Subject: Right hand and forearm for our demonstration robot

We build a life-size humanoid robot for schools and science centres, and need a robotic right hand with its forearm. We expect to take 20 a year.

The hand should look adult: 170 to 215 mm from wrist to middle fingertip. From elbow bolt to fingertip we have 550 mm. The forearm must pass through a 120 mm square sleeve, and everything together may weigh 1.2 kg. Each digit answers its own command and goes from open to fist in half a second. The palm rolls at least 90° within a second. The wrist needn't bend.

The main show is holding a full drink can, 66 mm across and 0.35 kg, whichever way the hand is turned. It must hold for two minutes from cold, then one minute in ten, in rooms at about 20 °C. Visitors will push the palm with 20 N.

Our upper arm is fixed. It has an 8 mm elbow bolt between cheeks 60 mm apart, and an angle sensor whose module 1 gear runs on a 17 mm pitch radius round that bolt. A piston with a 4 mm rod end, 7 mm wide and 14 mm across, pulls square to the forearm. Its pin sits 37 mm handward of the bolt and 53.5 mm out, on the palm side, 32° towards the thumb. The robot supplies 6 V at 20 A, a serial line and a latching stop button. Releasing the button must not move anything.

Our technicians have screwdrivers, not a workshop, and must be able to reach the finger motors.

We can pay about 900 euros each, with any one-off costs spread over the first year's twenty. We understand you have mills, lathes, sheet-metal equipment, several kinds of printer and an electronics bench, with outside suppliers for castings, mouldings, gears and springs.

# The design

**What the can and the elbow ask**

The can weighs 3.4 N. If it hangs on friction alone, at 0.3 on bare plastic, the contact forces must add up to 3.4 / 0.3 = 11 N.

Its middle lies about 385 mm from the elbow bolt: 3.4 N × 0.385 m = 1.3 N m. The arm's own weight adds about 2 N m. On the piston's 37 mm lever that makes 90 N. A 20 N push on the palm raises it to about 290 N.

**Where the motors go, and how many**

| Question | Chosen | Weighed against | Why the other loses |
|---|---|---|---|
| Motor place | Forearm, with cords to the fingers | In the palm | A standard servo is 20 mm wide; the palm is 17 mm thick |
| Motor number | One per digit, one for the roll | One per hinge | 17 digit hinges × 55 g = 935 g of the 1.2 kg |
| Opening | A second cord on the same pulley | Return springs | Every grip would work against them |
| Roll drive | Geared, beside a hollow axis | Servo on the axis | It blocks the cords; led round it at 15 mm radius, a cord swings 12.6 mm sideways at each end of travel |
| Main process | Filament printing | Moulding | 61 ABS shapes at 2,000 euros a mould is 6,100 euros a hand in the first year |

Five servos lie in the forearm, three near the wrist and two near the elbow. The sixth stands in the wrist. All are standard 6 V hobby servos: 0.98 N m at stall, 0.33 N m rated, 300°/s. They serve the price.

**Getting round a 66 mm can**

A flat palm squeezes a can out towards the wrist. So the ring and little fingers stand on bases that fold by 15° and 22° about one bolt, set at 51° across the palm. The thumb base swings 65° on its own bolt. The can lies along the diagonal, and the thumb gets behind it.

Each finger has three hinges and the thumb two. A tongue runs in a fork with 0.25 mm of play a side, on a 3 mm pin. Square corners on the back stop the opening; sloping faces on the palm side stop the closing.

**Cord force**

The cord winds at 12.4 mm radius, so rated torque gives 0.33 / 0.0124 = 26.6 N and stall gives 79 N. The line is rated 890 N. Bends of 110° to 190° at friction 0.15 leave 16 to 20 N at the knuckles.

The middle knuckle's closing lever grows from 3.8 mm when straight to over 5 mm when bent. With 19 N × 5 mm, a can touching 20 mm out feels about 5 N. At the straight fingertip, 92 mm out, only 19 × 3.8 / 92 = 0.8 N is left. This hand encloses things; it doesn't pinch hard.

A digit needs up to 95° of pulley, which the servo's 180° covers without gearing. Five small springs draw the opening cords aside and take up the length that bending and rolling change.

**Rolling the wrist with ten cords through it**

An 11-tooth pinion drives a hollow 20-tooth gear with a 12 mm bore for the cords. Roll is 180 × 11/20 = 99°, at 165°/s.

At stall the teeth carry 0.98 N m / 6.875 mm = 142 N. With all of it across one tip, the pinion's root sees 6 × 142 × 2.8 / (12.7 × 2.15²) = 41 MPa. PA12 bears about 48 MPa; printed ABS has no margin there. So this pair is nylon.

In a rated grip the cords pull the hand down with about 125 N. A PTFE washer takes that: 125 N × 0.1 × 12 mm = 0.15 N m of friction. Cord rubbing, journal, can and fingers bring the need to an estimated 0.45 N m. The drive gives 0.33 × 20/11 × 0.9 = 0.54 N m.

The gear's 20 mm journal and the pinion's stub both run in the collar, so one piece sets their centre distance. A tenon from palm to fork keeps the wrist straight.

**The elbow pulls on the cover**

The forearm opens on the palm side, where servos and pulleys can be reached. The piston's pin falls on that side too, so its two fins stand on the removable cover. They are 5 mm thick and 8 mm apart. At 290 N the 3.4 mm of material outside each hole shears at 290 / (4 × 5 × 3.4) = 4.3 MPa. A 5.5 mm belt in the cover leads the pull to three M3 screws in the elbow cap.

**Pieces and processes**

ABS is chosen because servo cases may reach 55 °C inside the shells, near where PLA softens.

| Pieces | Material | Process | What it asks of the shape |
|---|---|---|---|
| Forearm shells and covers | ABS | Filament printing, on end | Two sections, 99 and 84 mm long without the lap, glued |
| Palm and bases | ABS | Filament printing, on their backs | Curved cord channels with pointed roofs; round hinge holes redrilled |
| Finger links | ABS | Filament printing, upright | Two glued halves, so that each hinge end prints upwards |
| Palm, thumb and wrist bolts, clips | ABS | Filament printing, solid | A flat along each bolt, so the layers run lengthwise |
| Elbow bracket and cap; wrist housing, guide, collar, fork and spacer; bed, cord guides, tensioner, pulley rings, board holder; hand and finger covers | ABS | Filament printing | A flat face to print on |
| Hinge pins | ABS | Cut filament, ends melted over | Countersinks in the forks |
| Wrist gear and pinion | PA12 | Nylon powder printing | Filleted roots |
| Controller board | FR4 | Etched, four layers | 54 × 44 mm |

Servos, horns, springs, washer, screws, nuts and plugs are bought.

**Power, leads and the stop button**

Six stalled servos draw 6 × 2.5 = 15 A. Each has its own 2.6 A resettable fuse. The board sits in the front shell, so only two supply wires and one link cable leave at the elbow, tied to a post in the cap.

The stop loop cuts the servo rail. A transistor in that loop stays off until the controller is reset over the link, and each servo then waits for a new command.

**Assembly and service**

1. Glue the back shells. Fit the board, then the bed, then its servos and pulleys, then the elbow cap.
2. Fit the wrist housing, roll servo and pinion.
3. Build the hand, join it to gear and collar, and thread the cords.
4. Screw on the collar, knot the cords at the horns, hook in the springs, glue on the fingertips, and screw on the hand covers.
5. Close the cover with five screws.

To reach a finger servo, the technician lets the arm hang straight, because the elbow's piston pulls on the cover, and takes out those five screws. The roll servo is slower: all ten cords run through the guide that lies on it and must be released first. The board comes out only after the bed.

**Check against the brief**

| Target | Verdict |
|---|---|
| 20 a year | Met: no moulds, and under 0.7 kg to print every 2.6 weeks |
| Hand 170 to 215 mm | Met: 192.5 mm |
| Bolt to fingertip, 550 mm | Met: 496.5 mm |
| 120 mm sleeve | Met: about 107 × 103 mm over beak and fins |
| 1.2 kg | Met by estimate: about 1.0 kg |
| Separate digits, fist in 0.5 s | Met unloaded: 95 / 300 = 0.32 s |
| Roll 90° in 1 s | Met unloaded: 99° of travel, 90° in 0.55 s |
| Can held in any attitude | To be tested: friction alone needs 11 N of contact; if the can slips, the fingers need pads |
| Two minutes, then one in ten | To be tested: 40 J/K × 25 K / 4.8 W = 208 s from 25 to 50 °C |
| 20 N push | To be tested: 4.3 MPa at the fins, an estimated 12.5 MPa in cover and cap, to be compared with the strength between printed layers |
| Upper arm's bolt, sensor and piston | Met: 8.3 mm hole, 58 mm between the cheeks, module 1 teeth on a 17 mm pitch radius; 8 mm between the fins, pin at 37 and 53.5 mm |
| 6 V, 20 A | Met: 15 A |
| No movement on releasing the stop | To be tested with the controller's program |
| Finger motors by screwdriver | Met: five screws free the cover |
| 900 euros | Not costed; hobby servos, printing and no moulds serve it, but parts, print hours and assembly must be priced before release |

Trade-offs I accept:

- The can must be offered at 45° across the palm. Held square, only handles up to about 35 mm stay in. The buyer has yet to be asked whether this suits the show.
- The fingers have no pads.
- One servo fixes only the sum of a digit's joint angles, so an unloaded finger may curl unevenly.
Still open:

- The housing wall beside the roll servo is under 1 mm in places. Its stress under the 20 N push must be worked out, or the wall thickened.
- The roll teeth have little margin in the worst stall case. The 41 MPa leaves out the root's notch, warmth and repeated stalls; if these use up the margin, the teeth must grow wider or coarser.

design.py (build123d, millimetres) builds the pieces and their assembly, and ends with product, the parts list, where each made piece names the folder of its shop programs. Its other words: bodies: what moves as one, the first standing still; joins: how the copies of a body hold; joints: a tree, each at 0 in the pose drawn; couples: gears, screws, belts and cables; cables: drawn only; order: each copy with the way it comes from, and how far; show: about six seconds of the product at work; stands: false if it is held, hung or bolted down; mounted: what a wall, door or bench holds; part_of: the larger machine; yearly: how many are made in a year; spec: the ratings, loads, sizes and flows of such a product; drives: what moves each axis; tools: tool points with their payload. Part 1 of 3:

FILE: design.py
"""Arm coordinates: the origin is where the roll axis crosses the wrist bolt; z runs to the fingers, x to the thumb, y to the back of the hand.
A link's own coordinates: x along its pin, z along the link; a positive turn about x closes it."""

from collections import namedtuple
from functools import cache
from math import acos, atan2, copysign, cos, degrees, hypot, pi, radians, sin, tan

from build123d import *


# ---- Fits and fasteners
GAP = 0.3  # between printed faces that move past each other
SIDE_PLAY = 0.25  # each side of a tongue
SNUG = 0.15  # each side of a piece that a pocket locates
GRIP = 0.06  # interference of a clip or a plug's contact
NUT_FLATS, NUT_THICK = 5.5, 2.4  # M3
GLUE = 0.1  # bond line in a socket
PIN, PIN_SNUG, PIN_FREE = 3, 3.1, 3.2  # filament; its hole in a fork, in a tongue
PIN_HEAD = 4.2  # both ends of a pin are melted over into countersinks
BOLT, BOLT_HOLE, BOLT_HEAD, BOLT_HEAD_HEIGHT = 8, 8.3, 11, 5
BOLT_FLAT = 2.8  # from the axis to the flat that a bolt is printed on
CLIP_SEAT, CLIP_THICK, CLIP_MOUTH, CLIP_WALL = 6, 2, 5.4, 2
CLIP_BOW, CLIP_SLIT, CLIP_BAND = 3.4, 5, 2.3  # a clip's bow: its middle behind the bolt's axis, its inner width, its band
PILOT, CLEAR, HEAD_ROOM = 2.3, 3.4, 6.2  # for 2.9 and 3 mm tapping screws
SMALL_PILOT = 1.75  # for 2.2 and 2.5 mm screws
CORD, CORD_BORE, CHANNEL, GROOVE = 0.8, 2, 2.4, 2.2  # the line; its way in a link, in the palm, round a tongue
CHANNEL_BEND, GUIDE_BEND = 14, 8  # the cords' radius in wrist and palm, in the forearm's guides
CHANNEL_ROOF = 1.1  # a closing cord rides so far from its channel's middle, in the pointed roof
FULL = 2.3  # exponent of the oval sections

# ---- Digits
# width, depth: the link's section; tongue: its width; nose: radius round the pin; angle: closed; facet: slope of the stop
# arm: the opening cord's lever; pull: the closing cord's in the straight joint, which grows by half as the joint closes
Hinge = namedtuple("Hinge", "width depth tongue nose arm pull angle facet")
# lengths: pin to pin to tip; closed: the share of its stroke that the digit has done as drawn
Digit = namedtuple("Digit", "lengths hinges closed")
INDEX = Digit((38, 23, 27), (Hinge(17.5, 17, 8, 6, 5, 3.8, 85, 12), Hinge(16, 15.6, 8, 5.5, 4.4, 3.3, 85, 20), Hinge(14.5, 14, 7, 5, 3.9, 3, 80, 20)), 0)
MIDDLE = Digit((39, 24.5, 28.5), (Hinge(18, 17, 8, 6, 5, 3.8, 85, 12), Hinge(16.5, 16, 8, 5.5, 4.4, 3.3, 85, 20), Hinge(15, 14.4, 7, 5, 3.9, 3, 80, 20)), 0)
RING = Digit((34.5, 22, 27), (Hinge(17.5, 17, 8, 6, 5, 3.8, 85, 12), Hinge(15.5, 15, 7.5, 5.3, 4.2, 3.2, 85, 20), Hinge(14.2, 13.6, 7, 4.8, 3.7, 2.9, 80, 20)), 0.1)
LITTLE = Digit((29, 20, 22.5), (Hinge(15, 15, 7, 5.4, 4.3, 3.2, 85, 12), Hinge(13.8, 13.4, 6.6, 4.8, 3.8, 2.9, 85, 20), Hinge(12.6, 12.4, 6, 4.4, 3.4, 2.8, 80, 20)), 0)
THUMB = Digit((33, 30), (Hinge(21, 20, 10, 7, 5.6, 3.7, 75, 20), Hinge(20, 18.6, 10, 6.5, 5.4, 3.6, 80, 20)), 0.2)
DIGITS = {"Little": LITTLE, "Ring": RING, "Middle": MIDDLE, "Index": INDEX, "Thumb": THUMB}
KNUCKLES = {"Little": (-43, 82.5, -10), "Ring": (-21.3, 93.5, -2), "Middle": (8, 100.5, 0), "Index": (32, 97, 6.5)}  # x, z, fan
NECK = 0.9  # a link is so much slimmer than the fork that holds it
GROOVE_FLOORS = {1: 0.45, -1: 0.7}  # behind the pin, as a share of the nose, for the opening and the closing cord
TIP_SHARE = 0.52  # of the last link
SPIGOT_LAND, SPIGOT_HEIGHT = 0.9, 1.2  # locates glued segments
COVER_SINK, COVER_SHARE = 1, 0.74  # a finger cover's seat under the link's back; how far along the link it reaches

# ---- Palm
PALM_HALF, PALM_BASE = 8.5, 7.3
# Wherever a cord has a side, 1 is the opening cord, on the back, and -1 the closing cord
CORD_LEVELS, BASE_LEVELS = {1: 5, -1: -5.9}, {1: 5, -1: -3.7}  # the cords' y in the palm, and where they cross a base's bolt
LUG, LUG_NOSE, WINDOW = 5.2, 6.5, 5.8  # a base's lug: width, radius; its window's depth beyond the bolt
NOTCH = LUG_NOSE + GAP
DIAGONAL_AT, DIAGONAL_ANGLE, DIAGONAL_LENGTH, DIAGONAL_LUG = (-34.8, 23.8), 51, 61.5, 7.2
THUMB_AT, THUMB_LEAN, THUMB_NOTCH = (28.4, 39.1), 4, 30.4
THUMB_PIN, THUMB_YAW, THUMB_PITCH, THUMB_ROLL = (-11.8, -2.5, 26.8), -43, 5, -25  # in the thumb base
BASE_ANGLES = {"Little": 22, "Ring": 15, "Thumb": 65}
THUMB_BOLT_SEAT = 26.3
BOLT_LENGTHS = {"Wrist": 60, "Palm": 76, "Thumb": 50}
ENTRY_X, ENTRY_PITCH = -0.8, 3.6  # where the cords go into the palm
CORD_CROSSING = {"Little": (14.7, 20), "Ring": (41, 46), "Thumb": (6.8, 2)}  # along a base's bolt: out of the palm, into the base
CORD_BENDS = {"Middle": (14.6, 71), "Index": (19, 57), "Thumb": (14.5, 28.5)}  # x, z: these pass the bolts' ends and each other
KNUCKLE_LEADS = {"Little": 12, "Ring": 13, "Middle": 10, "Index": 13, "Thumb": 11}  # a channel's last straight
CROWN = (-3, 16.5, 35, 260, 800)  # of the hand covers: x, y, z of the top; radius across, along
COVER_SCREWS = {"Palm": [(20.8, 78), (17, 14), (-19, 13.5)], "Ring": [(-19, 69)], "Little": [(-37.5, 54.5)]}  # each leaves a wall of 1.5 or more to the cords' channels
THUMB_COVER_SCREW = (7, 20)
COVER_HEEL = -7.2  # where the palm cover's underside rises over the fork
COVER_FLOOR = 2.5  # under a cover screw's head
GRIP_POINT = (3, -43, 81)  # the middle of a drink can in the hand

# ---- Wrist
FORK_INSIDE, FORK_LUG, FORK_FOOT, FORK_BOSS = 15.8, 7, -20.6, -9.5
PALM_LUG = 6.8
LUG_CORNER, LUG_RELIEF, WRIST_HOLE = 1.5, 0.2, 8.1  # the wrist bolt is keyed in the palm's outer lug, and a push fit in the other three
TENON = (10.6, -5, -18.5)  # x, y, z to which the palm's inner lug reaches into the fork; it keeps the wrist straight within 0.7 degrees
FORK_SCREW_Z, FORK_BOSS_HALF, FORK_SCREW_LENGTH, HUB_HOLE = -14.2, 16.5, 10, 3.2  # M3; its end pins the gear's hub and stays out of the bore
FORK_NUT_DEPTH = 5  # from under its head to its nut, which the hub shuts in
MODULE, GEAR_TEETH, PINION_TEETH, PRESSURE_ANGLE = 1.25, 20, 11, 25
PINION_SHIFT, PINION_BACKLASH, GEAR_BACKLASH = 0.1, 0.1, 0.2  # the gear is shifted in by as many modules, and thinned more, so that both roots are equally strong
ROOT_FILLET = 0.38 * MODULE
GEAR_CENTRES = MODULE * (GEAR_TEETH + PINION_TEETH) / 2
GEAR_FOOT, THRUST_PLAY, JOURNAL, KEY_FLATS, GEAR_BORE = -44.3, 0.4, 20, 17.6, 12
WASHER_BORE, WASHER, WASHER_THICK = 20.2, 28, 1  # PTFE, between fork and collar; it bears the pull of all ten cords
PINION_CLEAR = 1  # round its hub, under the gear's teeth and under its flange; four prints of 0.25 each add up there
THRUST_FLANGE, THRUST_THICK, RUNNING_PLAY = 26, 1, 0.4  # over the gear's teeth; on the diameters of journal and stub
FLARE_TOP, FLARE_RIM, FLARE_RADIUS = -29, GEAR_FOOT + 2, 8.2  # the gear's bore opens like a trumpet
COLLAR_TOP, COLLAR_PLATE, COLLAR_SEAM, HOUSING_FOOT = FORK_FOOT - WASHER_THICK, 7.6, -47, -101
GEAR_TOP = COLLAR_TOP - COLLAR_PLATE - THRUST_PLAY
PINION_HUB, PINION_WEB, STUB, STUB_TOP = 21, 2.5, 9.6, -25.4  # the pinion's stub runs in the collar, beside the gear's journal
WRIST_SERVO_Z, WRIST_SERVO_ANGLE, DECK_FOOT, WRIST_SCREW_Z = -65, 12, -70, -54  # the roll servo stands towards the back, out of the cords' way
DECK_PAD_FOOT = DECK_FOOT - 4  # the deck is thicker at the two screws that hold guide and servo
TABS = [(-11, -1, -24.2, -19.2), (-5, 5, 17, 24), (24.5, 31.5, -5, 5)]  # the collar's tabs as x0, x1, y0, y1
WRIST_SCREW_SEATS = ((-6, -26.5), (0, 26.7), (34.1, 0))  # palm side, back, thumb side
# The beak over the roll servo's lug, on the little finger's side; rows are z, x of its face, y0, y1
HOUSING_BEAK = ((-92, -32.5, -2, 6), (-63, -37.4, -7, 15), (COLLAR_SEAM, -38, -7, 15))
COLLAR_BEAK = (HOUSING_BEAK[-1], (-42.5, -36.8, -6, 11), (-23, -28.5, -2, 4))
BEAK_FLANK, NOTCH_X = (12, 4), (-28.5, -31)  # how far its sides run in and out; the notch at its foot and its top
DECK_X, DECK_PITCH, DECK_ROWS = 1.5, 5.4, {1: -15.5, -1: -10.3}  # where the cords go into the deck
WRIST_GUIDE_PITCH, WRIST_GUIDE_ROWS, WRIST_GUIDE_THICK = 4, {1: -12.8, -1: -8.7}, 4  # where they bend in the guide
WRIST_GUIDE_EDGES, WRIST_CORD_BORE, FLARE_PITCH = (-11.8, -16.2, 13), 2.2, 19  # x0, y0, y1; degrees between the digits' cords in the gear

# ---- Forearm; rows are z, x0, x1, y0, y1
WALL, LIP, RIM, RIM_PLAY = 2, 4.3, 3, 0.1  # shell; inner face of its lips; the plane where cover and back shell meet; their seam
SEAM, ELBOW, CAP_FOOT, CAP_FLOOR = -185, -284, -293, 6.4  # the elbow half, with its screws, fins, cap and bracket
COLLAR_ROWS = ((COLLAR_SEAM, -37, 34, -27, 27), (-34, -33.5, 33, -25, 25.5), (COLLAR_TOP, -29, 31, -23, 23))
HOUSING_ROWS = ((HOUSING_FOOT, -33, 44, -27, 29), (-74, -35, 37.5, -26.5, 27.5), COLLAR_ROWS[0])
HOUSING_MOUTH = (-93, -33.6, 41.8, -26.8, 28.5)  # the wall thickens from here to the spigot
FOREARM_ROWS = ((ELBOW, -24, 60, -32, 48), (-251, -32, 66, -37, 53), (-218, -36, 68, -38, 54), (SEAM, -35, 66, -36, 51), (-157, -33.5, 59.5, -33, 44), (-129, -32.5, 51.5, -29.5, 36), HOUSING_ROWS[0])
SIDE_SCREW_Y, SIDE_SCREW_Z, SIDE_SCREW_SEATS, SIDE_SCREW_TILT = -4, -230, (-33.9, 66.1), (11.5, 4)
HOUSING_LAP, CAP_LAP, COVER_LAP = 10, 7, 4  # how far housing and cap reach into the back shell, and into the cover
FRONT_RIBS = ((-4, 2.5), (6, 7), (20, 2.5))  # x, thickness
CAP_SCREWS, CAP_SCREW_Z, CAP_SCREW_LENGTH = ((0, 40.6), (-52, 43.3)), -278, 16  # M3; degrees from the palm side, and the seat's radius
CAP_PAD, CAP_LUG_WIDTH, CAP_LUG_DEPTH, CAP_LUG_RISE, CAP_GUSSET = 7, 12, 9.5, 4.5, 5  # the cover under a head; the cap's lug behind it
FIN_SCREW_RADIUS, FIN_BOSS = 34, 11  # a third goes up through the cap's end, into a boss right under the fins
CAP_NUT_DEPTH = 13.4  # from under a cap screw's head to its nut
BELT, BELT_TOP, BELT_EDGE = 5.5, -256, -8  # the cover's wall from the fins to the cap screws, up to this z and y
FIN_ANGLE, FIN_PITCH, FIN_THICK = 32, 13, 5  # the fins stand square to the elbow's axis
FIN_OUTLINE = ((-38, ELBOW), (-50, ELBOW), (-61, -272), (-46, -228), (-38, -228))  # y, z
PISTON_PIN, PISTON_RADIUS, PISTON_Z = 4.2, 53.5, -267  # the hole in them for the piston's eye, a 4 mm rod end, 14 across and 7 wide
BRACKET_WIDTH, BRACKET_Y, BRACKET_DEPTH, ELBOW_AXIS = 18, (-35, 23), 21, 11
BRACKET_SCREWS = (-18, 12)
BUTTRESS, BUTTRESS_HEIGHT, BUTTRESS_END = (8, 2), 11, 15  # along the bracket's side under the fins: how far it stands out at its ends; its height; y where it stops
CAP_WINDOWS = ((23, 7, 5, 20), (-22, 0, 10, 14))  # x, y, width, length, beside the bracket; they air the servos
SECTOR_TEETH, SECTOR_THICK, SECTOR_BACKLASH = 34, 10, 0.15  # of the full wheel, module 1
WRIST_HEIGHT = -CAP_FOOT + ELBOW_AXIS + SECTOR_TEETH / 2 + 1
CABLE_SLOT, TIE_POST, TIE_Z, TIE_BAND = (-16, -11, 7, 20), 3, -285.6, (2.5, 1)  # x0, x1, y0, y1 in the cap; a tie holds the cables to a post beside it

# ---- Standard servo (MG996R), with its origin on the shaft under the lugs
CASE_LENGTH, CASE_WIDTH, CASE_UNDER, CASE_OVER, SHAFT_OFFSET = 40.5, 20, 27, 10, 10.25
LUG_SPAN, LUG_THICK, HOLE_SPAN, HOLE_PITCH = 54.5, 2.5, 48.5, 10
SPLINE, SPLINE_TEETH, SPLINE_FOOT, SPLINE_TOP = 6, 25, 12.4, 16
HORN, HORN_HUB, HORN_THICK, CLAMP_RADIUS, CLAMP_SCREW_LENGTH = 21, 9, 2.5, 7.4, 7
HORN_HOLE, HORN_HOLE_RADIUS, HORN_HOLE_ANGLES = 1.5, 8, (18, 54, 126, 162)
CROSS_SPAN, CROSS_ARM = 18, 5.5  # the roll servo's four-armed horn, with its arms cut short
GROMMET, GROMMET_WIDTH, LEAD_HEIGHT = 2, 4.2, 3  # where the lead leaves the case's end
LEAD_WAY, LEAD_WAY_DEPTH, PLUG_WAY = 4.6, 3.6, 9  # room for grommet and lead to go down; for the plug to pass
LEAD_RAMP = 5  # the way for the roll servo's lead runs out so far under its case
PULLEY, PULLEY_GROOVE, PULLEY_GAP = 27, 24, 7
CORD_RADIUS = (PULLEY_GROOVE + CORD) / 2
SERVO_STALL, SERVO_RATED, SERVO_SPEED, SERVO_RANGE = 0.98, 0.33, 300, 180  # N m, N m, degrees a second at 6 V, degrees

# ---- Servo bed and cord guides, about the bed's centre line
BED_X, BED_FLOOR, BED_FOOT = 15, 30.5, 33.5
FRONT_ROW, REAR_ROW, FRONT_PITCH, REAR_PITCH = -193.25, -248.75, 21, 32.4
SERVOS = {"Little": (-REAR_PITCH / 2, REAR_ROW, -1), "Ring": (-FRONT_PITCH, FRONT_ROW, -1), "Middle": (0, FRONT_ROW, 1), "Index": (FRONT_PITCH, FRONT_ROW, -1), "Thumb": (REAR_PITCH / 2, REAR_ROW, -1)}  # x, z, the end that the shaft is at
BED_FRONT, BED_REAR, BED_SCREWS = -166, -276.5, (-207, -243)
BED_RIB = (3.4, 5.9, 8)  # x0, x1, height of the ribs beside the rear screw
GUIDE_THICK, GUIDE_SCREW_Y, GUIDE_LUG_X = 7, 9, 10.5
GROOVE_Y = RIM - (SPLINE_FOOT + SPLINE_TOP + HORN_THICK) / 2
# The closing cord's hole, then the opening cord's. The closing cord takes the straighter way; the rear pulleys' inner cords run under the front pulleys' flanges
FRONT_HOLES = {"Little": ((-36, -7), (-32.5, -6)), "Ring": ((-29, GROOVE_Y), (-23, GROOVE_Y)), "Middle": ((-12.3, GROOVE_Y), (12.3, GROOVE_Y)), "Index": ((29, GROOVE_Y), (23, GROOVE_Y)), "Thumb": ((36, -7), (32.5, -6))}
REAR_HOLES = {"Little": ((-38.7, -9.8), (-35.3, -7)), "Thumb": ((38.7, -9.8), (35.3, -7))}
REAR_GUIDE_Z, REAR_GUIDE_THICK, REAR_GUIDE_SEAT, REAR_GUIDE_TOP = -224.5, 7.4, -9, -15.5
TENSIONER_WALL, TENSIONER_EDGE, TENSIONER_LENGTH, SHELF = 2.4, 2, 24, (14, 17)  # the wall's edge stays clear of the cords that the springs draw down
STUD, STUD_LENGTH, STUD_X, STUD_Z = 2.4, 6, (8, 14.5, 21), (9, 18)
SPRING_STUDS = {"Little": -STUD_X[2], "Ring": -STUD_X[1], "Middle": STUD_X[0], "Index": STUD_X[1], "Thumb": STUD_X[2]}
SPRING_WIRE, SPRING_OUTER, SPRING_FREE, SPRING_FITTED = 0.4, 4.5, 12, 16  # lengths inside the hooks; music wire, 0.27 N/mm: 1.7 N as fitted, 6 N with its cord pulled straight

# ---- Controller in the front shell (u runs from the board's middle to the thumb, v to the elbow)
BOARD_AT, BOARD_SIZE, BOARD_THICK, BOARD_CORNER = (7.5, 22.6, -134), (54, 44), 1.6, 2
BOARD_HOLES, BOARD_HOLE = [(-9.5, -17.5), (-19, 18), (19, 18)], 2.7
SUPPLY_VOLTS, SUPPLY_AMPS, STALL_AMPS, BRANCH_AMPS = 6, 20, 2.5, 2.6
HOLDER_FLOOR, HOLDER_POST, HOLDER_HALVES, HOLDER_SCREWS = 2, 3.5, (14, 24), (4, 16)
HOLDER_SEAT = BOARD_AT[1] + HOLDER_POST + HOLDER_FLOOR
HEADER_V, HEADER_PITCH, CONTACT_PITCH = -5.5, 7.8, 2.54
HEADER_BASE, PLUG_TOP = 2.5, 15
TERMINAL_AT, LINK_AT, LINK_PITCH = (-0.2, -16.3), (-19.6, -15), 2

# ---- Frames
ARM = Pos(0, 0, WRIST_HEIGHT)
DIAGONAL = Pos(DIAGONAL_AT[0], 0, DIAGONAL_AT[1]) * Rot(0, -DIAGONAL_ANGLE, 0)
THUMB_HINGE = Pos(THUMB_AT[0], 0, THUMB_AT[1]) * Rot(0, 90 + THUMB_LEAN, 0)
THUMB_BASE = THUMB_HINGE * Rot(THUMB.closed * BASE_ANGLES["Thumb"], 0, 0)
RING_BASE = DIAGONAL * Rot(RING.closed * BASE_ANGLES["Ring"], 0, 0) * DIAGONAL.inverse()
BASE_POSES = {"Ring": RING_BASE, "Thumb": THUMB_BASE}
THUMB_KNUCKLE = Pos(THUMB_PIN) * Rot(0, THUMB_YAW, 0) * Rot(THUMB_PITCH, 0, 0) * Rot(0, 0, THUMB_ROLL)
BED = Pos(BED_X, 0, 0)
TENSIONER = BED * Pos(0, 0, BED_FRONT + GUIDE_THICK)
PINION = Rot(0, 0, -WRIST_SERVO_ANGLE) * Pos(-GEAR_CENTRES, 0, WRIST_SERVO_Z)
WRIST_SERVO = Pos(PINION.position)
FORK_SCREW = Plane(origin=(0, -FORK_BOSS_HALF, FORK_SCREW_Z), x_dir=(0, 0, 1), z_dir=(0, -1, 0)).location
BOARD = Pos(BOARD_AT) * Rot(90, 0, 0)
ELBOW_CENTRE = Pos(sum(FOREARM_ROWS[0][1:3]) / 2, sum(FOREARM_ROWS[0][3:]) / 2, 0)
BRACKET = ELBOW_CENTRE * Pos(0, 0, CAP_FOOT) * Rot(0, 0, FIN_ANGLE - 90)
FINS = ELBOW_CENTRE * Rot(0, 0, FIN_ANGLE)
PISTON = FINS * Pos(0, -PISTON_RADIUS, PISTON_Z)
PALM_LUGS = (-FORK_INSIDE - FORK_LUG - GAP - PALM_LUG, FORK_INSIDE - GAP - PALM_LUG)  # where each begins, along the wrist bolt


def at(frame, x=0, y=0, z=0):
    return (frame * Pos(x, y, z)).position


def way(frame, x=0, y=0, z=0):
    return at(frame, x, y, z) - at(frame)


def facing(point, direction):
    """A place whose z points along direction."""
    return Plane(origin=point, z_dir=direction).location


def on(frame, along, out):
    """A point beside a palm hinge, as x and z of the palm."""
    point = at(frame, along, 0, out)
    return point.X, point.Z


def knuckle(name):
    """In the palm or the base that carries it."""
    if name == "Thumb":
        return THUMB_KNUCKLE
    x, z, fan = KNUCKLES[name]
    return Pos(x, 0, z) * Rot(0, fan, 0)


def links(name):
    """The place of each link of a digit, from the knuckle out."""
    digit, frames, frame = DIGITS[name], [], BASE_POSES.get(name, Pos()) * knuckle(name)
    for length, hinge in zip(digit.lengths, digit.hinges):
        frames.append(frame * Rot(digit.closed * hinge.angle, 0, 0))
        frame = frames[-1] * Pos(0, 0, length)
    return frames


def servo(name):
    x, z, end = SERVOS[name]
    return BED * Plane(origin=(x, RIM, z + end * SHAFT_OFFSET), x_dir=(0, 0, -end), z_dir=(0, -1, 0)).location


def winding(name):
    """1 if the closing cord leaves its pulley on the thumb's side, else -1."""
    return copysign(1, FRONT_HOLES[name][0][0])


def pulley(name):
    """Its x points at the ring's gap, which swings evenly to each side of the elbow's direction."""
    turn = winding(name) * stroke(name) * (DIGITS[name].closed - 0.5)
    return Pos(at(servo(name))) * Rot(0, turn, 0) * Plane(origin=(0, 0, 0), x_dir=(0, 0, -1), z_dir=(0, -1, 0)).location


def cord_level(hinge, side):
    return hinge.arm if side > 0 else -hinge.pull


def cord_mouths(hinge, side):
    """How far from the pin a cord leaves the tongue, and the fork."""
    reach, slope = hinge.nose + GAP, radians(hinge.facet)
    return GROOVE_FLOORS[side] * hinge.nose, reach + (side < 0) * (reach * tan(slope / 2) + hinge.pull) * tan(slope)


def stroke(name):
    """The degrees of pulley that close a digit. Across each joint the closing cord is a straight line, whose dead centre lies 25 degrees or more past the stop."""
    crossings = [(hinge.pull, *cord_mouths(hinge, -1), hinge.angle) for hinge in DIGITS[name].hinges]
    if name in BASE_ANGLES:
        crossings.append((-BASE_LEVELS[-1], NOTCH, WINDOW, BASE_ANGLES[name]))
    travel = sum(near + far - (at(Rot(angle, 0, 0), 0, -pull, far) - Vector(0, -pull, -near)).length for pull, near, far, angle in crossings)
    return round(degrees(travel / CORD_RADIUS))


def column(name):
    return list(DIGITS).index(name) - 2


def lug_holes():
    return [(SHAFT_OFFSET + a * HOLE_SPAN / 2, b * HOLE_PITCH / 2) for a in (-1, 1) for b in (-1, 1)]


# ---- Shapes that many pieces use
def block(x0, x1, y0, y1, z0, z1):
    return Solid.make_box(x1 - x0, y1 - y0, z1 - z0, Plane((x0, y0, z0)))


def rod(start, end, diameter):
    run = Vector(end) - Vector(start)
    return Solid.make_cylinder(diameter / 2, run.length, Plane(origin=start, z_dir=run))


def prism(plane, corners, length, radius=0):
    with BuildPart() as part:
        with BuildSketch(plane) as sketch:
            Polygon(*corners, align=None)
            if radius:
                fillet(sketch.vertices(), radius)
        extrude(amount=length)
    return part.part


def plan(corners, y0, y1, radius=0):
    """An outline in x and z, from y0 to y1."""
    return prism(Plane.XZ.offset(-y1), corners, y1 - y0, radius)


def profile(corners, x0, x1):
    """An outline in y and z, from x0 to x1."""
    return prism(Plane.YZ.offset(x0), corners, x1 - x0)


def turned(corners):
    """An outline in radius and z, revolved about z."""
    with BuildPart() as part:
        with BuildSketch(Plane.XZ):
            Polygon(*corners, align=None)
        revolve(axis=Axis.Z)
    return part.part


def mirrored(half):
    """A whole outline from its half at positive x."""
    return [*half, *[(-x, y) for x, y in reversed(half)]]


def oval(z, x0, x1, y0, y1, inset=0, full=FULL):
    """A section between an ellipse and a rounded rectangle."""
    a, b, points = (x1 - x0) / 2 - inset, (y1 - y0) / 2 - inset, []
    for k in range(20):
        c, s = cos(radians(18 * k + 81)), sin(radians(18 * k + 81))
        reach = (abs(c) ** full + abs(s) ** full) ** (-1 / full)
        points.append(((x0 + x1) / 2 + a * reach * c, (y0 + y1) / 2 + b * reach * s, z))
    return Wire([Edge.make_spline(points, periodic=True, parameters=list(range(21)))])


@cache
def skin(rows, inset=0):
    return Solid.make_loft([oval(*row, inset) for row in rows])


def course(corners, radius):
    """A cord's line, with its corners rounded."""
    with BuildLine() as line:
        if len(corners) > 2:
            FilletPolyline(*corners, radius=radius)
        else:
            Line(*corners)
    return line.wire()


def channel(route, side):
    """A smooth bore for one cord, with a pointed roof towards the palm side so that it prints lying."""
    corners = [point + Vector(0, CHANNEL_ROOF * (side < 0), 0) for point in route]
    ends = [end + (end - inner).normalized() * 1.2 for end, inner in (corners[:2], corners[:-3:-1])]
    radius, run, path = CHANNEL / 2, corners[1] - corners[0], course([ends[0], *corners[1:-1], ends[1]], CHANNEL_BEND)
    eaves = radius * cos(radians(45))
    with BuildPart() as part:
        with BuildSketch(Plane(origin=ends[0], x_dir=run.cross(Vector(0, 1, 0)), z_dir=run)):
            with BuildLine():
                ThreePointArc((-eaves, eaves), (0, -radius), (eaves, eaves))
                Polyline((eaves, eaves), (0, 2 * eaves), (-eaves, eaves))
            make_face()
        sweep(path=path)
    return part.part


def cord_hole(route, diameter, radius):
    """A round bore that follows a cord, which so runs over no edge."""
    path = course(route, radius)
    with BuildPart() as part:
        with BuildSketch(Plane(origin=route[0], z_dir=route[1] - route[0])):
            Circle(diameter / 2)
        sweep(path=path)
    return part.part


def gear(module, teeth, backlash, pressure_angle=20, shift=0, root_fillet=0):
    """Involute teeth, each thinned by the backlash; the first is centred on +x."""
    pitch = module * teeth / 2
    base, root, tip = pitch * cos(radians(pressure_angle)), pitch + (shift - 1.25) * module, pitch + (shift + 1) * module
    thick = module * (pi / 2 + 2 * shift * tan(radians(pressure_angle))) - backlash
    involute = lambda r: tan(acos(base / r)) - acos(base / r)
    half = lambda r: thick / (2 * pitch) + involute(pitch) - involute(max(r, base))
    spot = lambda r, angle: (r * cos(angle), r * sin(angle))
    low = max(base, root)
    foot = half(low) * low / root  # the flanks run parallel below the base circle
    radii = [low + (tip - low) * k / 4 for k in range(5)]
    with BuildSketch() as sketch:
        with BuildLine():
            for k in range(teeth):
                mid, step = 2 * pi * k / teeth, 2 * pi / teeth
                for side in (-1, 1):
                    Spline(*[spot(r, mid + side * half(r)) for r in radii])
                    if low > root:
                        Line(spot(root, mid + side * foot), spot(low, mid + side * half(low)))
                Line(spot(tip, mid - half(tip)), spot(tip, mid + half(tip)))
                Line(spot(root, mid + foot), spot(root, mid + step - foot))
        make_face()
        if root_fillet:
            fillet(sketch.vertices().sort_by_distance((0, 0, 0))[: 2 * teeth], root_fillet)
    return sketch.sketch


def spline(z0, z1, play=0):
    """The 25-tooth output spline of a standard servo."""
    radii = (SPLINE / 2 + play, SPLINE / 2 - 0.3 + play)
    return prism(Plane.XY.offset(z0), [(radii[k % 2] * cos(pi * k / SPLINE_TEETH), radii[k % 2] * sin(pi * k / SPLINE_TEETH)) for k in range(2 * SPLINE_TEETH)], z1 - z0)


# ---- Hinges: the piece lies at negative z, its nose round the x axis
def nose_waste(radius, palm_slope, back_slope, x0, x1, back=11):
    """What is cut away round a nose. A slope of 90 leaves a square corner, 0 a full round."""
    p, b, far = radians(palm_slope), radians(back_slope), 16
    palm, top = (-radius * cos(p), radius * sin(p)), (radius * cos(b), radius * sin(b))
    run = (11.5 + palm[0]) / sin(p)
    palm_end, top_end = (palm[0] - run * sin(p), palm[1] - run * cos(p)), (top[0] + back * sin(b), top[1] - back * cos(b))
    middle = (b + pi - p) / 2
    with BuildPart() as part:
        with BuildSketch(Plane.YZ.offset(x0)):
            with BuildLine():
                ThreePointArc(top, (radius * cos(middle), radius * sin(middle)), palm)
                Polyline(palm, palm_end, (-far, palm_end[1]), (-far, far), (far, far), (far, top_end[1]), top_end, top)
            make_face()
        extrude(amount=x1 - x0)
    return part.part


def seat(hinge, x0, x1):
    """Room for the other link's nose: square on the back, where it stops the opening, and sloping on the palm side, where it stops the closing."""
    reach, slope, far = hinge.nose + GAP, radians(hinge.facet), 14
    knee = reach * tan(slope / 2)
    return profile([(far, -reach), (knee, -reach), (-far, -reach - (far + knee) * tan(slope)), (-far, far), (far, far)], x0, x1)


def cord_groove(hinge, roof):
    """The opening cord wraps a hub round the pin. The closing cord passes a flat on the hub, and lifts off it over a round lip as the joint closes; both travel alike within 0.5."""
    hub, flat, lip = hinge.arm - CORD / 2, CORD / 2 - hinge.pull, -CORD / 2 - hinge.pull
    back, floor = -cord_mouths(hinge, 1)[0], -cord_mouths(hinge, -1)[0]
    with BuildPart() as part:
        with BuildSketch(Plane.YZ):
            Polygon((-14, back), (roof, back), (roof, 10), (-14, 10), align=None)
            Circle(hub, mode=Mode.SUBTRACT)
            Rectangle(2 * hub, 10, align=(Align.CENTER, Align.MAX), mode=Mode.SUBTRACT)
            with BuildLine():
                Polyline((lip - 1, floor), (-14, floor), (-14, 10), (flat, 10), (flat, -1), (lip + CORD_BORE, floor - 1), (lip, floor - 1))
                RadiusArc((lip, floor - 1), (lip - 1, floor), -1)
            make_face()
        extrude(amount=GROOVE / 2, both=True)
    return part.part


def lead_ins(x0, x1, nose, size):
    """Chamfers on both sides of a nose."""
    return [plan([(x + side * 0.2, nose - size - 0.2), (x + side * 0.2, nose + 0.2), (x - side * (size + 0.2), nose + 0.2)], -14, 14) for x, side in ((x0, -1), (x1, 1))]


def fork_cuts(hinge):
    half, end = hinge.tongue / 2 + SIDE_PLAY, pin_length(hinge) / 2
    outline = [(PIN_SNUG / 2, end - (PIN_HEAD - PIN_SNUG) / 2), (PIN_HEAD / 2, end), (PIN_HEAD / 2, 12), (0, 12)]
    bore = turned([*outline, *[(r, -z) for r, z in reversed(outline)]])
    return [nose_waste(hinge.nose, 90 + hinge.facet - hinge.angle, 90, -12, 12), seat(hinge, -half, half), Rot(0, 90, 0) * bore]


def tongue_cuts(hinge, span=12, covered=False):
    """covered: a knuckle under a finger cover, round on its back and with an open groove."""
    half, slope = hinge.tongue / 2, 90 + hinge.facet - hinge.angle
    waste = nose_waste(hinge.nose, slope, 0, -half - 1, half + 1, hinge.nose + GAP) if covered else nose_waste(hinge.nose, slope, 90, -half - 1, half + 1)
    groove = cord_groove(hinge, 14 if covered else hinge.arm + CORD_BORE / 2 + 0.1)
    return [seat(hinge, half, span), seat(hinge, -span, -half), waste & block(-half, half, -20, 20, -20, 20), *lead_ins(-half, half, hinge.nose, 0.7), groove, rod((-half - 1, 0, 0), (half + 1, 0, 0), PIN_FREE)]


def reverse(cuts):
    """The same cuts for the near end of a link."""
    return [cut.mirror(Plane.XY) for cut in cuts]


# ---- Fingers and thumb
def row(z, width, depth):
    return (z, -width / 2, width / 2, -depth / 2, depth / 2)


def tip_diameter(digit):
    return digit.hinges[-1].depth - 0.5


def seam_of(digit, k):
    """Where link k is glued: z, and the section there."""
    length = digit.lengths[k]
    if k == len(digit.lengths) - 1:
        return length * (1 - TIP_SHARE), tip_diameter(digit), tip_diameter(digit)
    near, far, neck = digit.hinges[k], digit.hinges[k + 1], NECK if k else 0
    return length / 2, (near.width - neck + far.width) / 2 - 0.3, (near.depth - neck + far.depth) / 2 - 0.3


def cover_seat(digit):
    return digit.hinges[0].depth / 2 - COVER_SINK


def cover_outline(digit, play=0):
    knuckle_hinge, end = digit.hinges[0], digit.lengths[0] * COVER_SHARE + play
    half = knuckle_hinge.width / 2 - 0.5 + play
    with BuildSketch(Plane.XZ.offset(-cover_seat(digit))) as sketch:
        with BuildLine():
            Polyline((half, end - 14), (half, -knuckle_hinge.nose - play), (-half, -knuckle_hinge.nose - play), (-half, end - 14))
            EllipticalCenterArc((0, end - 14), half, 14, start_angle=0, arc_size=180)
        make_face()
    return sketch.sketch


@cache
def whole_link(digit, k):
    """A link between two pins: the first has a fork at both ends, the second a tongue and a fork."""
    near, far, length, neck = digit.hinges[k], digit.hinges[k + 1], digit.lengths[k], NECK if k else 0
    start, end = -near.nose - 0.5, length + far.nose + 0.5
    with BuildPart() as part:
        add(skin((row(start, near.width - neck, near.depth - neck), row(length * 0.15, near.width - neck, near.depth - neck), row(*seam_of(digit, k)), row(length * 0.85, far.width, far.depth), row(end, far.width - 0.4, far.depth - 0.6))))
        for cut in reverse(tongue_cuts(near) if k else fork_cuts(near)):
            add(cut, mode=Mode.SUBTRACT)
        for cut in fork_cuts(far):
            add(Pos(0, 0, length) * cut, mode=Mode.SUBTRACT)
        if k == 0 and digit is not THUMB:
            extrude(cover_outline(digit, GLUE), amount=-5, mode=Mode.SUBTRACT)
    return part.part


def link_bore(digit, k, side):
    """From where to where a cord's bore runs in link k. The closing cord rides on the palm side of its bore."""
    level = lambda hinge: cord_level(hinge, side) + (side < 0) * (CORD_BORE - CORD) / 2
    near, last = digit.hinges[k], k == len(digit.lengths) - 1
    start = (0, level(near), cord_mouths(near, side)[0] - 0.3)
    if last:
        return start, (0, side * (near.arm - 1.2), seam_of(digit, k)[0])
    return start, (0, level(digit.hinges[k + 1]), digit.lengths[k])


def spigot(digit, k, play=0):
    """A 45 degree cone on the far segment of a link, which prints without support."""
    z, width, depth = seam_of(digit, k)
    back = min(depth / 2, cover_seat(digit)) if k == 0 and digit is not THUMB else depth / 2
    section, full = (-width / 2, width / 2, -depth / 2, back), 2 if k == len(digit.lengths) - 1 else FULL
    return Solid.make_loft([oval(z - SPIGOT_HEIGHT - play, *section, SPIGOT_LAND + SPIGOT_HEIGHT, full), oval(z, *section, SPIGOT_LAND - play, full)], ruled=True)


def segment(digit, k, far):
    """One of the two glued halves of link k."""
    z = seam_of(digit, k)[0]
    with BuildPart() as part:
        add(whole_link(digit, k))
        split(bisect_by=Plane.XY.offset(z), keep=Keep.TOP if far else Keep.BOTTOM)
        add(spigot(digit, k, 0 if far else GLUE), mode=Mode.ADD if far else Mode.SUBTRACT)
        for side in (-1, 1):
            add(rod(*link_bore(digit, k, side), CORD_BORE), mode=Mode.SUBTRACT)
    return part.part


def distal(digit):
    """The last tongue. Each cord has a stopper knot on its end face; the two are then tied together and glued, under the tip."""
    k, hinge = len(digit.lengths) - 1, digit.hinges[-1]
    slim = (hinge.width - NECK, hinge.depth - 0.5)
    with BuildPart() as part:
        add(Solid.make_loft([oval(*row(-hinge.nose - 0.5, *slim)), oval(*row(hinge.nose - 1, *slim)), oval(*row(*seam_of(digit, k)), full=2)]))
        for cut in reverse(tongue_cuts(hinge)):
            add(cut, mode=Mode.SUBTRACT)
        add(spigot(digit, k, GLUE), mode=Mode.SUBTRACT)
        for side in (-1, 1):
            add(rod(*link_bore(digit, k, side), CORD_BORE), mode=Mode.SUBTRACT)
    return part.part


def fingertip(digit):
    k, radius, end = len(digit.lengths) - 1, tip_diameter(digit) / 2, digit.lengths[-1]
    z, knot = seam_of(digit, k)[0], radius - SPIGOT_LAND - SPIGOT_HEIGHT - 1
    with BuildPart() as part:
        with BuildSketch(Plane.XZ):
            with BuildLine():
                Polyline((0, end), (0, z), (radius, z))
                Spline((radius, z), (radius * 0.95, end - radius * 1.05), (radius * 0.63, end - radius * 0.25), (0, end), tangents=((0, 1), (-1, 0)))
            make_face()
        revolve(axis=Axis.Z)
        add(spigot(digit, k))
        add(profile([(radius + 0.2, z + 1.5), (radius - 0.6, z + 3), (radius * 0.68, end), (radius + 1, end)], -radius, radius), mode=Mode.SUBTRACT)  # nail
        add(turned([(0, z - SPIGOT_HEIGHT), (knot, z - SPIGOT_HEIGHT), (knot, z + 2), (0, z + 2 + knot)]), mode=Mode.SUBTRACT)  # room for the knot
    return part.part


def finger_cover(digit):
    hinge, floor, end = digit.hinges[0], cover_seat(digit) - 1.5, digit.lengths[0] * COVER_SHARE
    half = hinge.width / 2 + 1
    with BuildPart() as part:
        extrude(cover_outline(digit), amount=-6)
        add(skin(tuple((z, -half, half, floor - high, floor + high) for z, high in ((-hinge.nose - 1, 5.2), (end * 0.4, 5.2), (end + 1, 2.6)))), mode=Mode.INTERSECT)
    return part.part


def pin_length(hinge):
    return 2 * int(hinge.width / 2)


def pin(length):
    with BuildPart() as part:
        with BuildSketch():
            Polygon(*mirrored([(length / 2 - (PIN_HEAD - PIN) / 2, PIN / 2), (length / 2, PIN_HEAD / 2), (length / 2, 0)]), align=None)
        revolve(axis=Axis.X)
    return part.part


def make_little_proximal_root():
    return segment(LITTLE, 0, far=False)


def make_little_proximal_head():
    return segment(LITTLE, 0, far=True)


def make_little_medial_root():
    return segment(LITTLE, 1, far=False)


def make_little_medial_head():
    return segment(LITTLE, 1, far=True)


def make_little_distal():
    return distal(LITTLE)


def make_little_tip():
    return fingertip(LITTLE)


def make_little_finger_cover():
    return finger_cover(LITTLE)


def make_ring_proximal_root():
    return segment(RING, 0, far=False)


def make_ring_proximal_head():
    return segment(RING, 0, far=True)


def make_ring_medial_root():
    return segment(RING, 1, far=False)


def make_ring_medial_head():
    return segment(RING, 1, far=True)


def make_ring_distal():
    return distal(RING)


def make_ring_tip():
    return fingertip(RING)


def make_ring_finger_cover():
    return finger_cover(RING)


def make_middle_proximal_root():
    return segment(MIDDLE, 0, far=False)


def make_middle_proximal_head():
    return segment(MIDDLE, 0, far=True)


def make_middle_medial_root():
    return segment(MIDDLE, 1, far=False)


def make_middle_medial_head():
    return segment(MIDDLE, 1, far=True)


def make_middle_distal():
    return distal(MIDDLE)


def make_middle_tip():
    return fingertip(MIDDLE)


def make_middle_finger_cover():
    return finger_cover(MIDDLE)


def make_index_proximal_root():
    return segment(INDEX, 0, far=False)


def make_index_proximal_head():
    return segment(INDEX, 0, far=True)


def make_index_medial_root():
    return segment(INDEX, 1, far=False)


def make_index_medial_head():
    return segment(INDEX, 1, far=True)


def make_index_distal():
    return distal(INDEX)


def make_index_tip():
    return fingertip(INDEX)


def make_index_finger_cover():
    return finger_cover(INDEX)


def make_thumb_proximal_root():
    return segment(THUMB, 0, far=False)


def make_thumb_proximal_head():
    return segment(THUMB, 0, far=True)


def make_thumb_distal():
    return distal(THUMB)


def make_thumb_tip():
    return fingertip(THUMB)


def make_pin_12():
    return pin(12)


def make_pin_14():
    return pin(14)


def make_pin_16():
    return pin(16)


def make_pin_18():
    return pin(18)


def make_pin_20():
    return pin(20)


# ---- Palm and bases
def knuckle_run(name, side):
    """A cord's last straight, up to its knuckle's groove."""
    hinge = DIGITS[name].hinges[0]
    return [at(knuckle(name), 0, cord_level(hinge, side), -z) for z in (KNUCKLE_LEADS[name], cord_mouths(hinge, side)[0])]


def palm_route(name, side):
    """A cord's line through the palm."""
    route = [Vector(ENTRY_X + column(name) * ENTRY_PITCH, CORD_LEVELS[side], PALM_BASE)]
    if name in CORD_BENDS:
        x, z = CORD_BENDS[name]
        route.append(Vector(x, (BASE_LEVELS if name in BASE_ANGLES else CORD_LEVELS)[side], z))
    if name in BASE_ANGLES:
        return [*route, at(THUMB_HINGE if name == "Thumb" else DIAGONAL, CORD_CROSSING[name][0], BASE_LEVELS[side], -NOTCH)]
    return [*route, *knuckle_run(name, side)]


def base_route(name, side):
    return [at(Pos() if name == "Thumb" else DIAGONAL, CORD_CROSSING[name][1], BASE_LEVELS[side], WINDOW), *knuckle_run(name, side)]


def with_knuckle(body, name):
    """Adds a finger's tongue to the block that carries it."""
    hinge, frame = DIGITS[name].hinges[0], knuckle(name)
    with BuildPart() as part:
        add(body)
        add(frame * block(-hinge.tongue / 2, hinge.tongue / 2, -PALM_HALF, PALM_HALF, -12, hinge.nose + 1))
        for cut in tongue_cuts(hinge, 11, covered=True):
            add(frame * cut, mode=Mode.SUBTRACT)
    return part.part


def base_cuts(name, x0, x1):
    """Two lugs with a window between them, for a base that lies at positive z of its bolt."""
    lugs = nose_waste(LUG_NOSE, 90 - BASE_ANGLES[name], 35, x0 - 1, x1 + 1, 8).mirror(Plane.XY)
    return [lugs, *[cut.mirror(Plane.XY) for cut in lead_ins(x0, x1, LUG_NOSE, 1.2)], block(x0 + LUG, x1 - LUG, -12, 12, -12, WINDOW), rod((x0 - 1, 0, 0), (x1 + 1, 0, 0), BOLT_HOLE)]


def bolt_hole(name, length):
    """Its flat roof prints as a bridge and keys the bolt, so that the bases turn on the bolt and the palm doesn't wear."""
    with BuildPart() as part:
        with BuildSketch(Plane(BOLT_PLACES[name])):
            Circle(BOLT_HOLE / 2)
            with Locations((0, -BOLT_FLAT - (BOLT_HOLE - BOLT) / 2)):
                Rectangle(BOLT_HOLE, BOLT_HOLE, align=(Align.CENTER, Align.MAX), mode=Mode.SUBTRACT)
        extrude(amount=-length - 0.5)
    return part.part


def cover_pilots(name):
    return [rod((x, 0.5, z), (x, PALM_HALF, z), PILOT) for x, z in COVER_SCREWS[name]]


def tenon(play=0):
    x, y, z = TENON
    return block(x - 2 * play, PALM_LUGS[1] + PALM_LUG + 2 * play, y - play, PALM_HALF + play, z - 4 * play, FORK_BOSS + 2)

def make_palm():
    half = THUMB_NOTCH / 2
    outer, inner = PALM_LUGS
    corners = [
        (outer, PALM_BASE), (34, PALM_BASE), on(THUMB_HINGE, half, 8.3), on(THUMB_HINGE, half, -NOTCH), on(THUMB_HINGE, -half, -NOTCH), on(THUMB_HINGE, -half, 8.8),
        (39.7, 93), (24, 94), (24, 89), (17.5, 89), (17.5, 97), (-1, 97),
        on(DIAGONAL, DIAGONAL_LENGTH, 6), on(DIAGONAL, DIAGONAL_LENGTH, -NOTCH), on(DIAGONAL, 0, -NOTCH), on(DIAGONAL, 0, 11.5),
        on(DIAGONAL, -1.5, 11.5), on(DIAGONAL, -DIAGONAL_LUG, 6), on(DIAGONAL, -DIAGONAL_LUG, -12),
    ]
    with BuildPart() as part:
        add(with_knuckle(with_knuckle(plan(corners, -PALM_HALF, PALM_HALF), "Index"), "Middle"))
        add(profile([(-PALM_HALF, 82.5), (-3, 83.5), (3, 89), (-PALM_HALF, 89)], 17.5, 24), mode=Mode.SUBTRACT)  # scoop between the knuckles
        for x, foot, corner in ((outer, -7.5, 5.5), (inner, FORK_BOSS + LUG_RELIEF, LUG_CORNER)):
            with BuildSketch(Plane.YZ.offset(x)) as lug:
                Polygon((-PALM_HALF, PALM_BASE), (-PALM_HALF, foot), (PALM_HALF, foot), (PALM_HALF, PALM_BASE), align=None)
                fillet(lug.vertices().group_by(Axis.Y)[0], corner)
            extrude(amount=PALM_LUG)
        add(tenon())
        chamfer(part.faces().sort_by(Axis.Z)[0].edges(), 0.6)
        add([bolt_hole("Wrist", PALM_LUG), rod((inner, 0, 0), (inner + PALM_LUG, 0, 0), WRIST_HOLE), *[bolt_hole(name, BOLT_LENGTHS[name]) for name in ("Palm", "Thumb")]], mode=Mode.SUBTRACT)
        add(rod(at(THUMB_HINGE, THUMB_BOLT_SEAT), at(THUMB_HINGE, THUMB_BOLT_SEAT + 7), BOLT_HEAD + 0.5), mode=Mode.SUBTRACT)
        add([clip_slot("Palm"), clip_slot("Thumb"), *cover_pilots("Palm")], mode=Mode.SUBTRACT)
        for name in DIGITS:
            for side in (-1, 1):
                add(channel(palm_route(name, side), side), mode=Mode.SUBTRACT)
    return part.part


SHARED = DIAGONAL_LENGTH / 2  # where the two bases meet on their bolt
BASE_SPANS = {"Little": (GAP, SHARED - GAP / 2), "Ring": (SHARED + GAP / 2, DIAGONAL_LENGTH - GAP), "Thumb": (GAP - THUMB_NOTCH / 2, THUMB_NOTCH / 2 - GAP)}


def base_outline(name, start, end):
    """From start beyond the bolt to end behind the knuckle."""
    x0, x1 = BASE_SPANS[name]
    frame = knuckle(name)
    if name == "Little":
        return [on(DIAGONAL, x0, start), on(DIAGONAL, x1, start), on(DIAGONAL, x1, 11), on(DIAGONAL, 39, 26.8), on(frame, 7.5, -9.5), on(frame, 7.5, -end), on(frame, -7.3, -end), on(DIAGONAL, x0, 11)]
    return [on(DIAGONAL, x0, start), on(DIAGONAL, x1, start), on(DIAGONAL, x1, 7), on(frame, 8.2, -18.5), on(frame, 8.2, -end), on(frame, -7.8, -end), on(frame, -7.3, -23), on(DIAGONAL, x0, 7)]


def finger_base(name):
    with BuildPart() as part:
        add(with_knuckle(plan(base_outline(name, -NOTCH, 4), -PALM_HALF, PALM_HALF), name))
        for cut in base_cuts(name, *BASE_SPANS[name]):
            add(DIAGONAL * cut, mode=Mode.SUBTRACT)
        add(cover_pilots(name), mode=Mode.SUBTRACT)
        for side in (-1, 1):
            add(channel(base_route(name, side), side), mode=Mode.SUBTRACT)
    return part.part


def make_ring_base():
    return finger_base("Ring")


def make_little_base():
    return finger_base("Little")


def make_thumb_base():
    hinge, (x0, x1), back = THUMB.hinges[0], BASE_SPANS["Thumb"], PALM_HALF - GAP
    with BuildPart() as part:
        add(plan([(x0, -NOTCH), (x1, -NOTCH), (x1, 17), (10, 24), (3, 25), (x0, 9)], -PALM_HALF, back))
        stub = skin((row(-17, hinge.width + 2, hinge.depth - 2), row(-10, hinge.width + 1, hinge.depth), row(-2, hinge.width, hinge.depth - 0.5), row(hinge.nose + 0.5, hinge.width - 1, hinge.depth - 1)))
        add((THUMB_KNUCKLE * stub) & block(-40, x1, -20, back, WINDOW, 50))
        for cut in tongue_cuts(hinge, 14):
            add(THUMB_KNUCKLE * cut, mode=Mode.SUBTRACT)
        add(block(x0 - 10, x0, -20, 20, -10, 15), mode=Mode.SUBTRACT)  # clears the palm's corner
        for cut in base_cuts("Thumb", x0, x1):
            add(cut, mode=Mode.SUBTRACT)
        add(rod((THUMB_COVER_SCREW[0], 0, THUMB_COVER_SCREW[1]), (THUMB_COVER_SCREW[0], back, THUMB_COVER_SCREW[1]), PILOT), mode=Mode.SUBTRACT)
        for side in (-1, 1):
            add(channel(base_route("Thumb", side), side), mode=Mode.SUBTRACT)
    return part.part


def crown(x, y, z, across, along):
    """The body under a shallow dome."""
    sections = []
    for step in (-65, 0, 65):
        top = y - step**2 / (2 * along)
        left, right = [(x + side * 55, top - 55**2 / (2 * across), z + step) for side in (-1, 1)]
        foot = [(x + side * 55, y - 50, z + step) for side in (1, -1)]
        sections.append(Wire([Edge.make_spline([left, (x, top, z + step), right]), *Wire.make_polygon([right, *foot, left], close=False).edges()]))
    return Solid.make_loft(sections)


def hand_cover(corners, screws, floor=PALM_HALF, dome=CROWN):
    with BuildPart() as part:
        add(plan(corners, floor, floor + 12, 1.6))
        add(crown(*dome), mode=Mode.INTERSECT)
        fillet(part.faces().sort_by(Axis.Y)[-1].edges(), 1.2)
        with Locations(*[facing((x, floor + 12, z), (0, 1, 0)) for x, z in screws]):
            CounterBoreHole(CLEAR / 2, HEAD_ROOM / 2, 12 - COVER_FLOOR, 13)
    return part.part


def make_palm_cover():
    """Its diagonal edge stops the ring and little bases from folding back; its thumb edge stops the thumb base."""
    corners = [
        (-21, -8), (-8, -11.5), (14, -11.5), (33, -8), on(THUMB_HINGE, 29, 12.7), on(THUMB_HINGE, -15, 12.7), (43, 73), on(knuckle("Index"), 9.5, -6.4), on(knuckle("Index"), -9.5, -6.4),
        on(knuckle("Middle"), 9.8, -6.4), on(knuckle("Middle"), -14.5, -6.4), on(DIAGONAL, DIAGONAL_LENGTH + 0.1, 12.5), on(DIAGONAL, DIAGONAL_LENGTH + 0.1, -GAP / 2), on(DIAGONAL, -5, -GAP / 2),
    ]
    with BuildPart() as part:
        add(hand_cover(corners, COVER_SCREWS["Palm"]))
        add(profile([(PALM_HALF, COVER_HEEL), (PALM_HALF + 6, COVER_HEEL - 6), (PALM_HALF, COVER_HEEL - 6)], -30, 40), mode=Mode.SUBTRACT)
    return part.part


def make_ring_base_cover():
    corners = base_outline("Ring", GAP / 2, RING.hinges[0].nose + 0.4)
    corners[2:5] = [on(DIAGONAL, BASE_SPANS["Ring"][1], 13), on(knuckle("Ring"), 13.6, -RING.hinges[0].nose - 0.4)]
    return hand_cover(corners, COVER_SCREWS["Ring"])


def make_little_base_cover():
    corners = base_outline("Little", GAP / 2, LITTLE.hinges[0].nose + 0.4)
    return hand_cover(corners[:4] + corners[5:], COVER_SCREWS["Little"])


def make_thumb_cover():
    corners = [(-13.5, 13), (29.5, 13), (29, 19.5), (24, 23.5), (2.5, 32.5), (-13.5, 16.5)]
    return hand_cover(corners, [THUMB_COVER_SCREW], PALM_HALF - GAP, (5, 13.6, 19, 130, 90))


# ---- Bolts; a bolt's origin is under its head, it points to -z, and its flat faces the palm side
def bolt_place(point, direction):
    return Plane(origin=point, x_dir=Vector(0, 1, 0).cross(Vector(direction)), z_dir=direction).location


BOLT_PLACES = {
    "Wrist": bolt_place((PALM_LUGS[0], 0, 0), (-1, 0, 0)),
    "Palm": bolt_place(at(DIAGONAL, -DIAGONAL_LUG), way(DIAGONAL, -1)),
    "Thumb": bolt_place(at(THUMB_HINGE, THUMB_BOLT_SEAT), way(THUMB_HINGE, 1)),
}
CLIP_DEPTHS = {  # from under the head to the clip's near face
    "Wrist": FORK_INSIDE + FORK_LUG - PALM_LUGS[0] + GAP,
    "Palm": DIAGONAL_LUG + DIAGONAL_LENGTH + CLIP_WALL,
    "Thumb": THUMB_BOLT_SEAT + THUMB_NOTCH / 2 + CLIP_WALL,
}


def bolt(name):
    length, near, far, r, neck = BOLT_LENGTHS[name], -CLIP_DEPTHS[name] + GAP / 2, -CLIP_DEPTHS[name] - CLIP_THICK - GAP / 2, BOLT / 2, CLIP_SEAT / 2
    with BuildPart() as part:
        with BuildSketch(Plane.XZ):
            Polygon((0, BOLT_HEAD_HEIGHT), (BOLT_HEAD / 2 - 1.2, BOLT_HEAD_HEIGHT), (BOLT_HEAD / 2, BOLT_HEAD_HEIGHT - 1.4), (BOLT_HEAD / 2, 0), (r, 0), (r, near), (neck, near), (neck, far), (r, far), (r, 0.8 - length), (r - 0.8, -length), (0, -length), align=None)
        revolve(axis=Axis.Z)
        split(bisect_by=Plane.ZX.offset(-BOLT_FLAT))
    return part.part


def make_wrist_bolt():
    return bolt("Wrist")


def make_palm_bolt():
    return bolt("Palm")


def make_thumb_bolt():
    return bolt("Thumb")


def make_bolt_clip():
    """A horseshoe, whose long legs spring over the bolt's neck. Its bow ends just under the palm cover, which keeps it from backing off."""
    with BuildPart() as part:
        with BuildSketch():
            Circle(BOLT_HEAD / 2)
            with Locations((0, -CLIP_BOW)):
                Circle(CLIP_SLIT / 2 + CLIP_BAND)
            make_hull()
            SlotCenterToCenter(2 * CLIP_BOW, CLIP_SLIT, rotation=90, mode=Mode.SUBTRACT)
            Circle((CLIP_SEAT - GRIP) / 2, mode=Mode.SUBTRACT)
            Polygon(*mirrored([(CLIP_MOUTH / 2, 0), (CLIP_MOUTH / 2, 2.2), (4.3, 6)]), align=None, mode=Mode.SUBTRACT)
        extrude(amount=CLIP_THICK)
    return part.part


def clip_place(name):
    """Its mouth faces the palm side."""
    return BOLT_PLACES[name] * Pos(0, 0, -CLIP_DEPTHS[name]) * Rot(180, 0, 0)


def clip_slot(name):
    # The clip drops in from the back, and the palm cover shuts it in
    radius = BOLT_HEAD / 2 + GAP
    with BuildPart() as part:
        with BuildSketch(Plane(clip_place(name)).offset(-SIDE_PLAY)):
            Circle(radius)
            Rectangle(2 * radius, PALM_HALF + 1, align=(Align.CENTER, Align.MAX))
        extrude(amount=CLIP_THICK + 2 * SIDE_PLAY)
    return part.part


SPACER_LENGTH = PALM_LUGS[1] + FORK_INSIDE - 2 * SIDE_PLAY


def make_wrist_spacer():
    """The cords run over it on their way into the palm."""
    with BuildPart() as part:
        Cylinder(BOLT_HEAD / 2, SPACER_LENGTH, align=(Align.CENTER, Align.CENTER, Align.MIN))
        chamfer(part.edges().filter_by(GeomType.CIRCLE), 0.3)
        Hole(BOLT_HOLE / 2)
    return part.part


# ---- Wrist
def key(flats, z0, z1):
    """The octagon that carries the roll torque from gear to fork."""
    with BuildPart() as part:
        with BuildSketch(Plane.XY.offset(z0)):
            RegularPolygon(flats / 2, 8, major_radius=False, rotation=22.5)
        extrude(amount=z1 - z0)
    return part.part


def make_wrist_fork():
    outside = FORK_INSIDE + FORK_LUG
    with BuildPart() as part:
        add(Solid.make_loft([oval(*row(FORK_FOOT, 48, 36)), oval(*row(FORK_FOOT + 2.5, 48, 36)), oval(*row(FORK_FOOT + 3.5, 46, 34))], ruled=True))
        with BuildSketch(Plane.XY.offset(FORK_FOOT)):
            Polygon(*mirrored([(8, -FORK_BOSS_HALF), (FORK_INSIDE + 2, -7.5), (FORK_INSIDE + 2, 10.5), (6, 13)]), align=None)
        extrude(amount=FORK_BOSS - FORK_FOOT)
        add(profile([(PALM_HALF - GAP, COVER_HEEL), (PALM_HALF + 6 - GAP, COVER_HEEL - 6), (20, COVER_HEEL)], -20, 20), mode=Mode.SUBTRACT)  # under the palm cover's heel
        for x in (-outside, FORK_INSIDE):
            with BuildSketch(Plane.YZ.offset(x)) as lug:
                Polygon((-7.5, FORK_FOOT), (7.5, FORK_FOOT), (7.5, PALM_BASE - LUG_RELIEF), (-7.5, PALM_BASE - LUG_RELIEF), align=None)
                fillet(lug.vertices().group_by(Axis.Y)[-1], LUG_CORNER)
            extrude(amount=FORK_LUG)
        add([key(KEY_FLATS + 0.2, FORK_FOOT, FORK_BOSS), tenon(0.1)], mode=Mode.SUBTRACT)
        add(rod((-outside - 1, 0, 0), (outside + 1, 0, 0), WRIST_HOLE), mode=Mode.SUBTRACT)
        add(rod(at(FORK_SCREW), at(FORK_SCREW, z=-FORK_SCREW_LENGTH), CLEAR), mode=Mode.SUBTRACT)
        with BuildSketch(Plane(FORK_SCREW).offset(-FORK_NUT_DEPTH)):
            RegularPolygon(NUT_FLATS / 2 + GLUE, 6, major_radius=False)
        extrude(amount=-4, mode=Mode.SUBTRACT)
    return part.part


def make_wrist_gear():
    """Teeth and journal run in silicone grease. The cords hold the fork down on the thrust washer; the flange only keeps the hand from being pulled off."""
    bore, top, teeth_top = GEAR_BORE / 2, FORK_BOSS - 0.5, GEAR_TOP - THRUST_THICK
    with BuildPart() as part:
        extrude(Pos(0, 0, GEAR_FOOT) * Rot(0, 0, 180 / GEAR_TEETH - WRIST_SERVO_ANGLE) * gear(MODULE, GEAR_TEETH, GEAR_BACKLASH, PRESSURE_ANGLE, -PINION_SHIFT, ROOT_FILLET), amount=teeth_top - GEAR_FOOT)
        add(turned([(0, teeth_top), (THRUST_FLANGE / 2, teeth_top), (THRUST_FLANGE / 2, GEAR_TOP), (JOURNAL / 2, GEAR_TOP), (JOURNAL / 2, FORK_FOOT - 0.3), (JOURNAL / 2 - 0.3, FORK_FOOT), (0, FORK_FOOT)]))
        add(key(KEY_FLATS, FORK_FOOT, top))
        chamfer(part.faces().sort_by(Axis.Z)[-1].edges(), 0.5)
        with BuildSketch(Plane.XZ):
            with BuildLine():
                flare = TangentArc((bore, FLARE_TOP), (FLARE_RADIUS, FLARE_RIM), tangent=(0, -1))
                rim = TangentArc(flare @ 1, (FLARE_RADIUS + 1.2, GEAR_FOOT), tangent=flare % 1)
                mouth = TangentArc((bore, top - 3), (bore + 0.8, top), tangent=(0, 1))
                Line(flare @ 0, mouth @ 0)
                Polyline(rim @ 1, (0, GEAR_FOOT), (0, top), mouth @ 1)
            make_face()
        revolve(axis=Axis.Z, mode=Mode.SUBTRACT)
        add(rod((0, -JOURNAL / 2, FORK_SCREW_Z), (0, 0, FORK_SCREW_Z), HUB_HOLE), mode=Mode.SUBTRACT)
    return part.part


def cross_arms(play=0):
    with BuildPart() as part:
        with BuildSketch(Plane.XY.offset(SPLINE_TOP)):
            Circle(HORN_HUB / 2 + play)
            for angle in (0, 90):
                Rectangle(CROSS_SPAN + 2 * play, CROSS_ARM + 2 * play, rotation=angle)
        extrude(amount=HORN_THICK)
    return part.part


PINION_SEAT = SPLINE_TOP + HORN_THICK + PINION_WEB
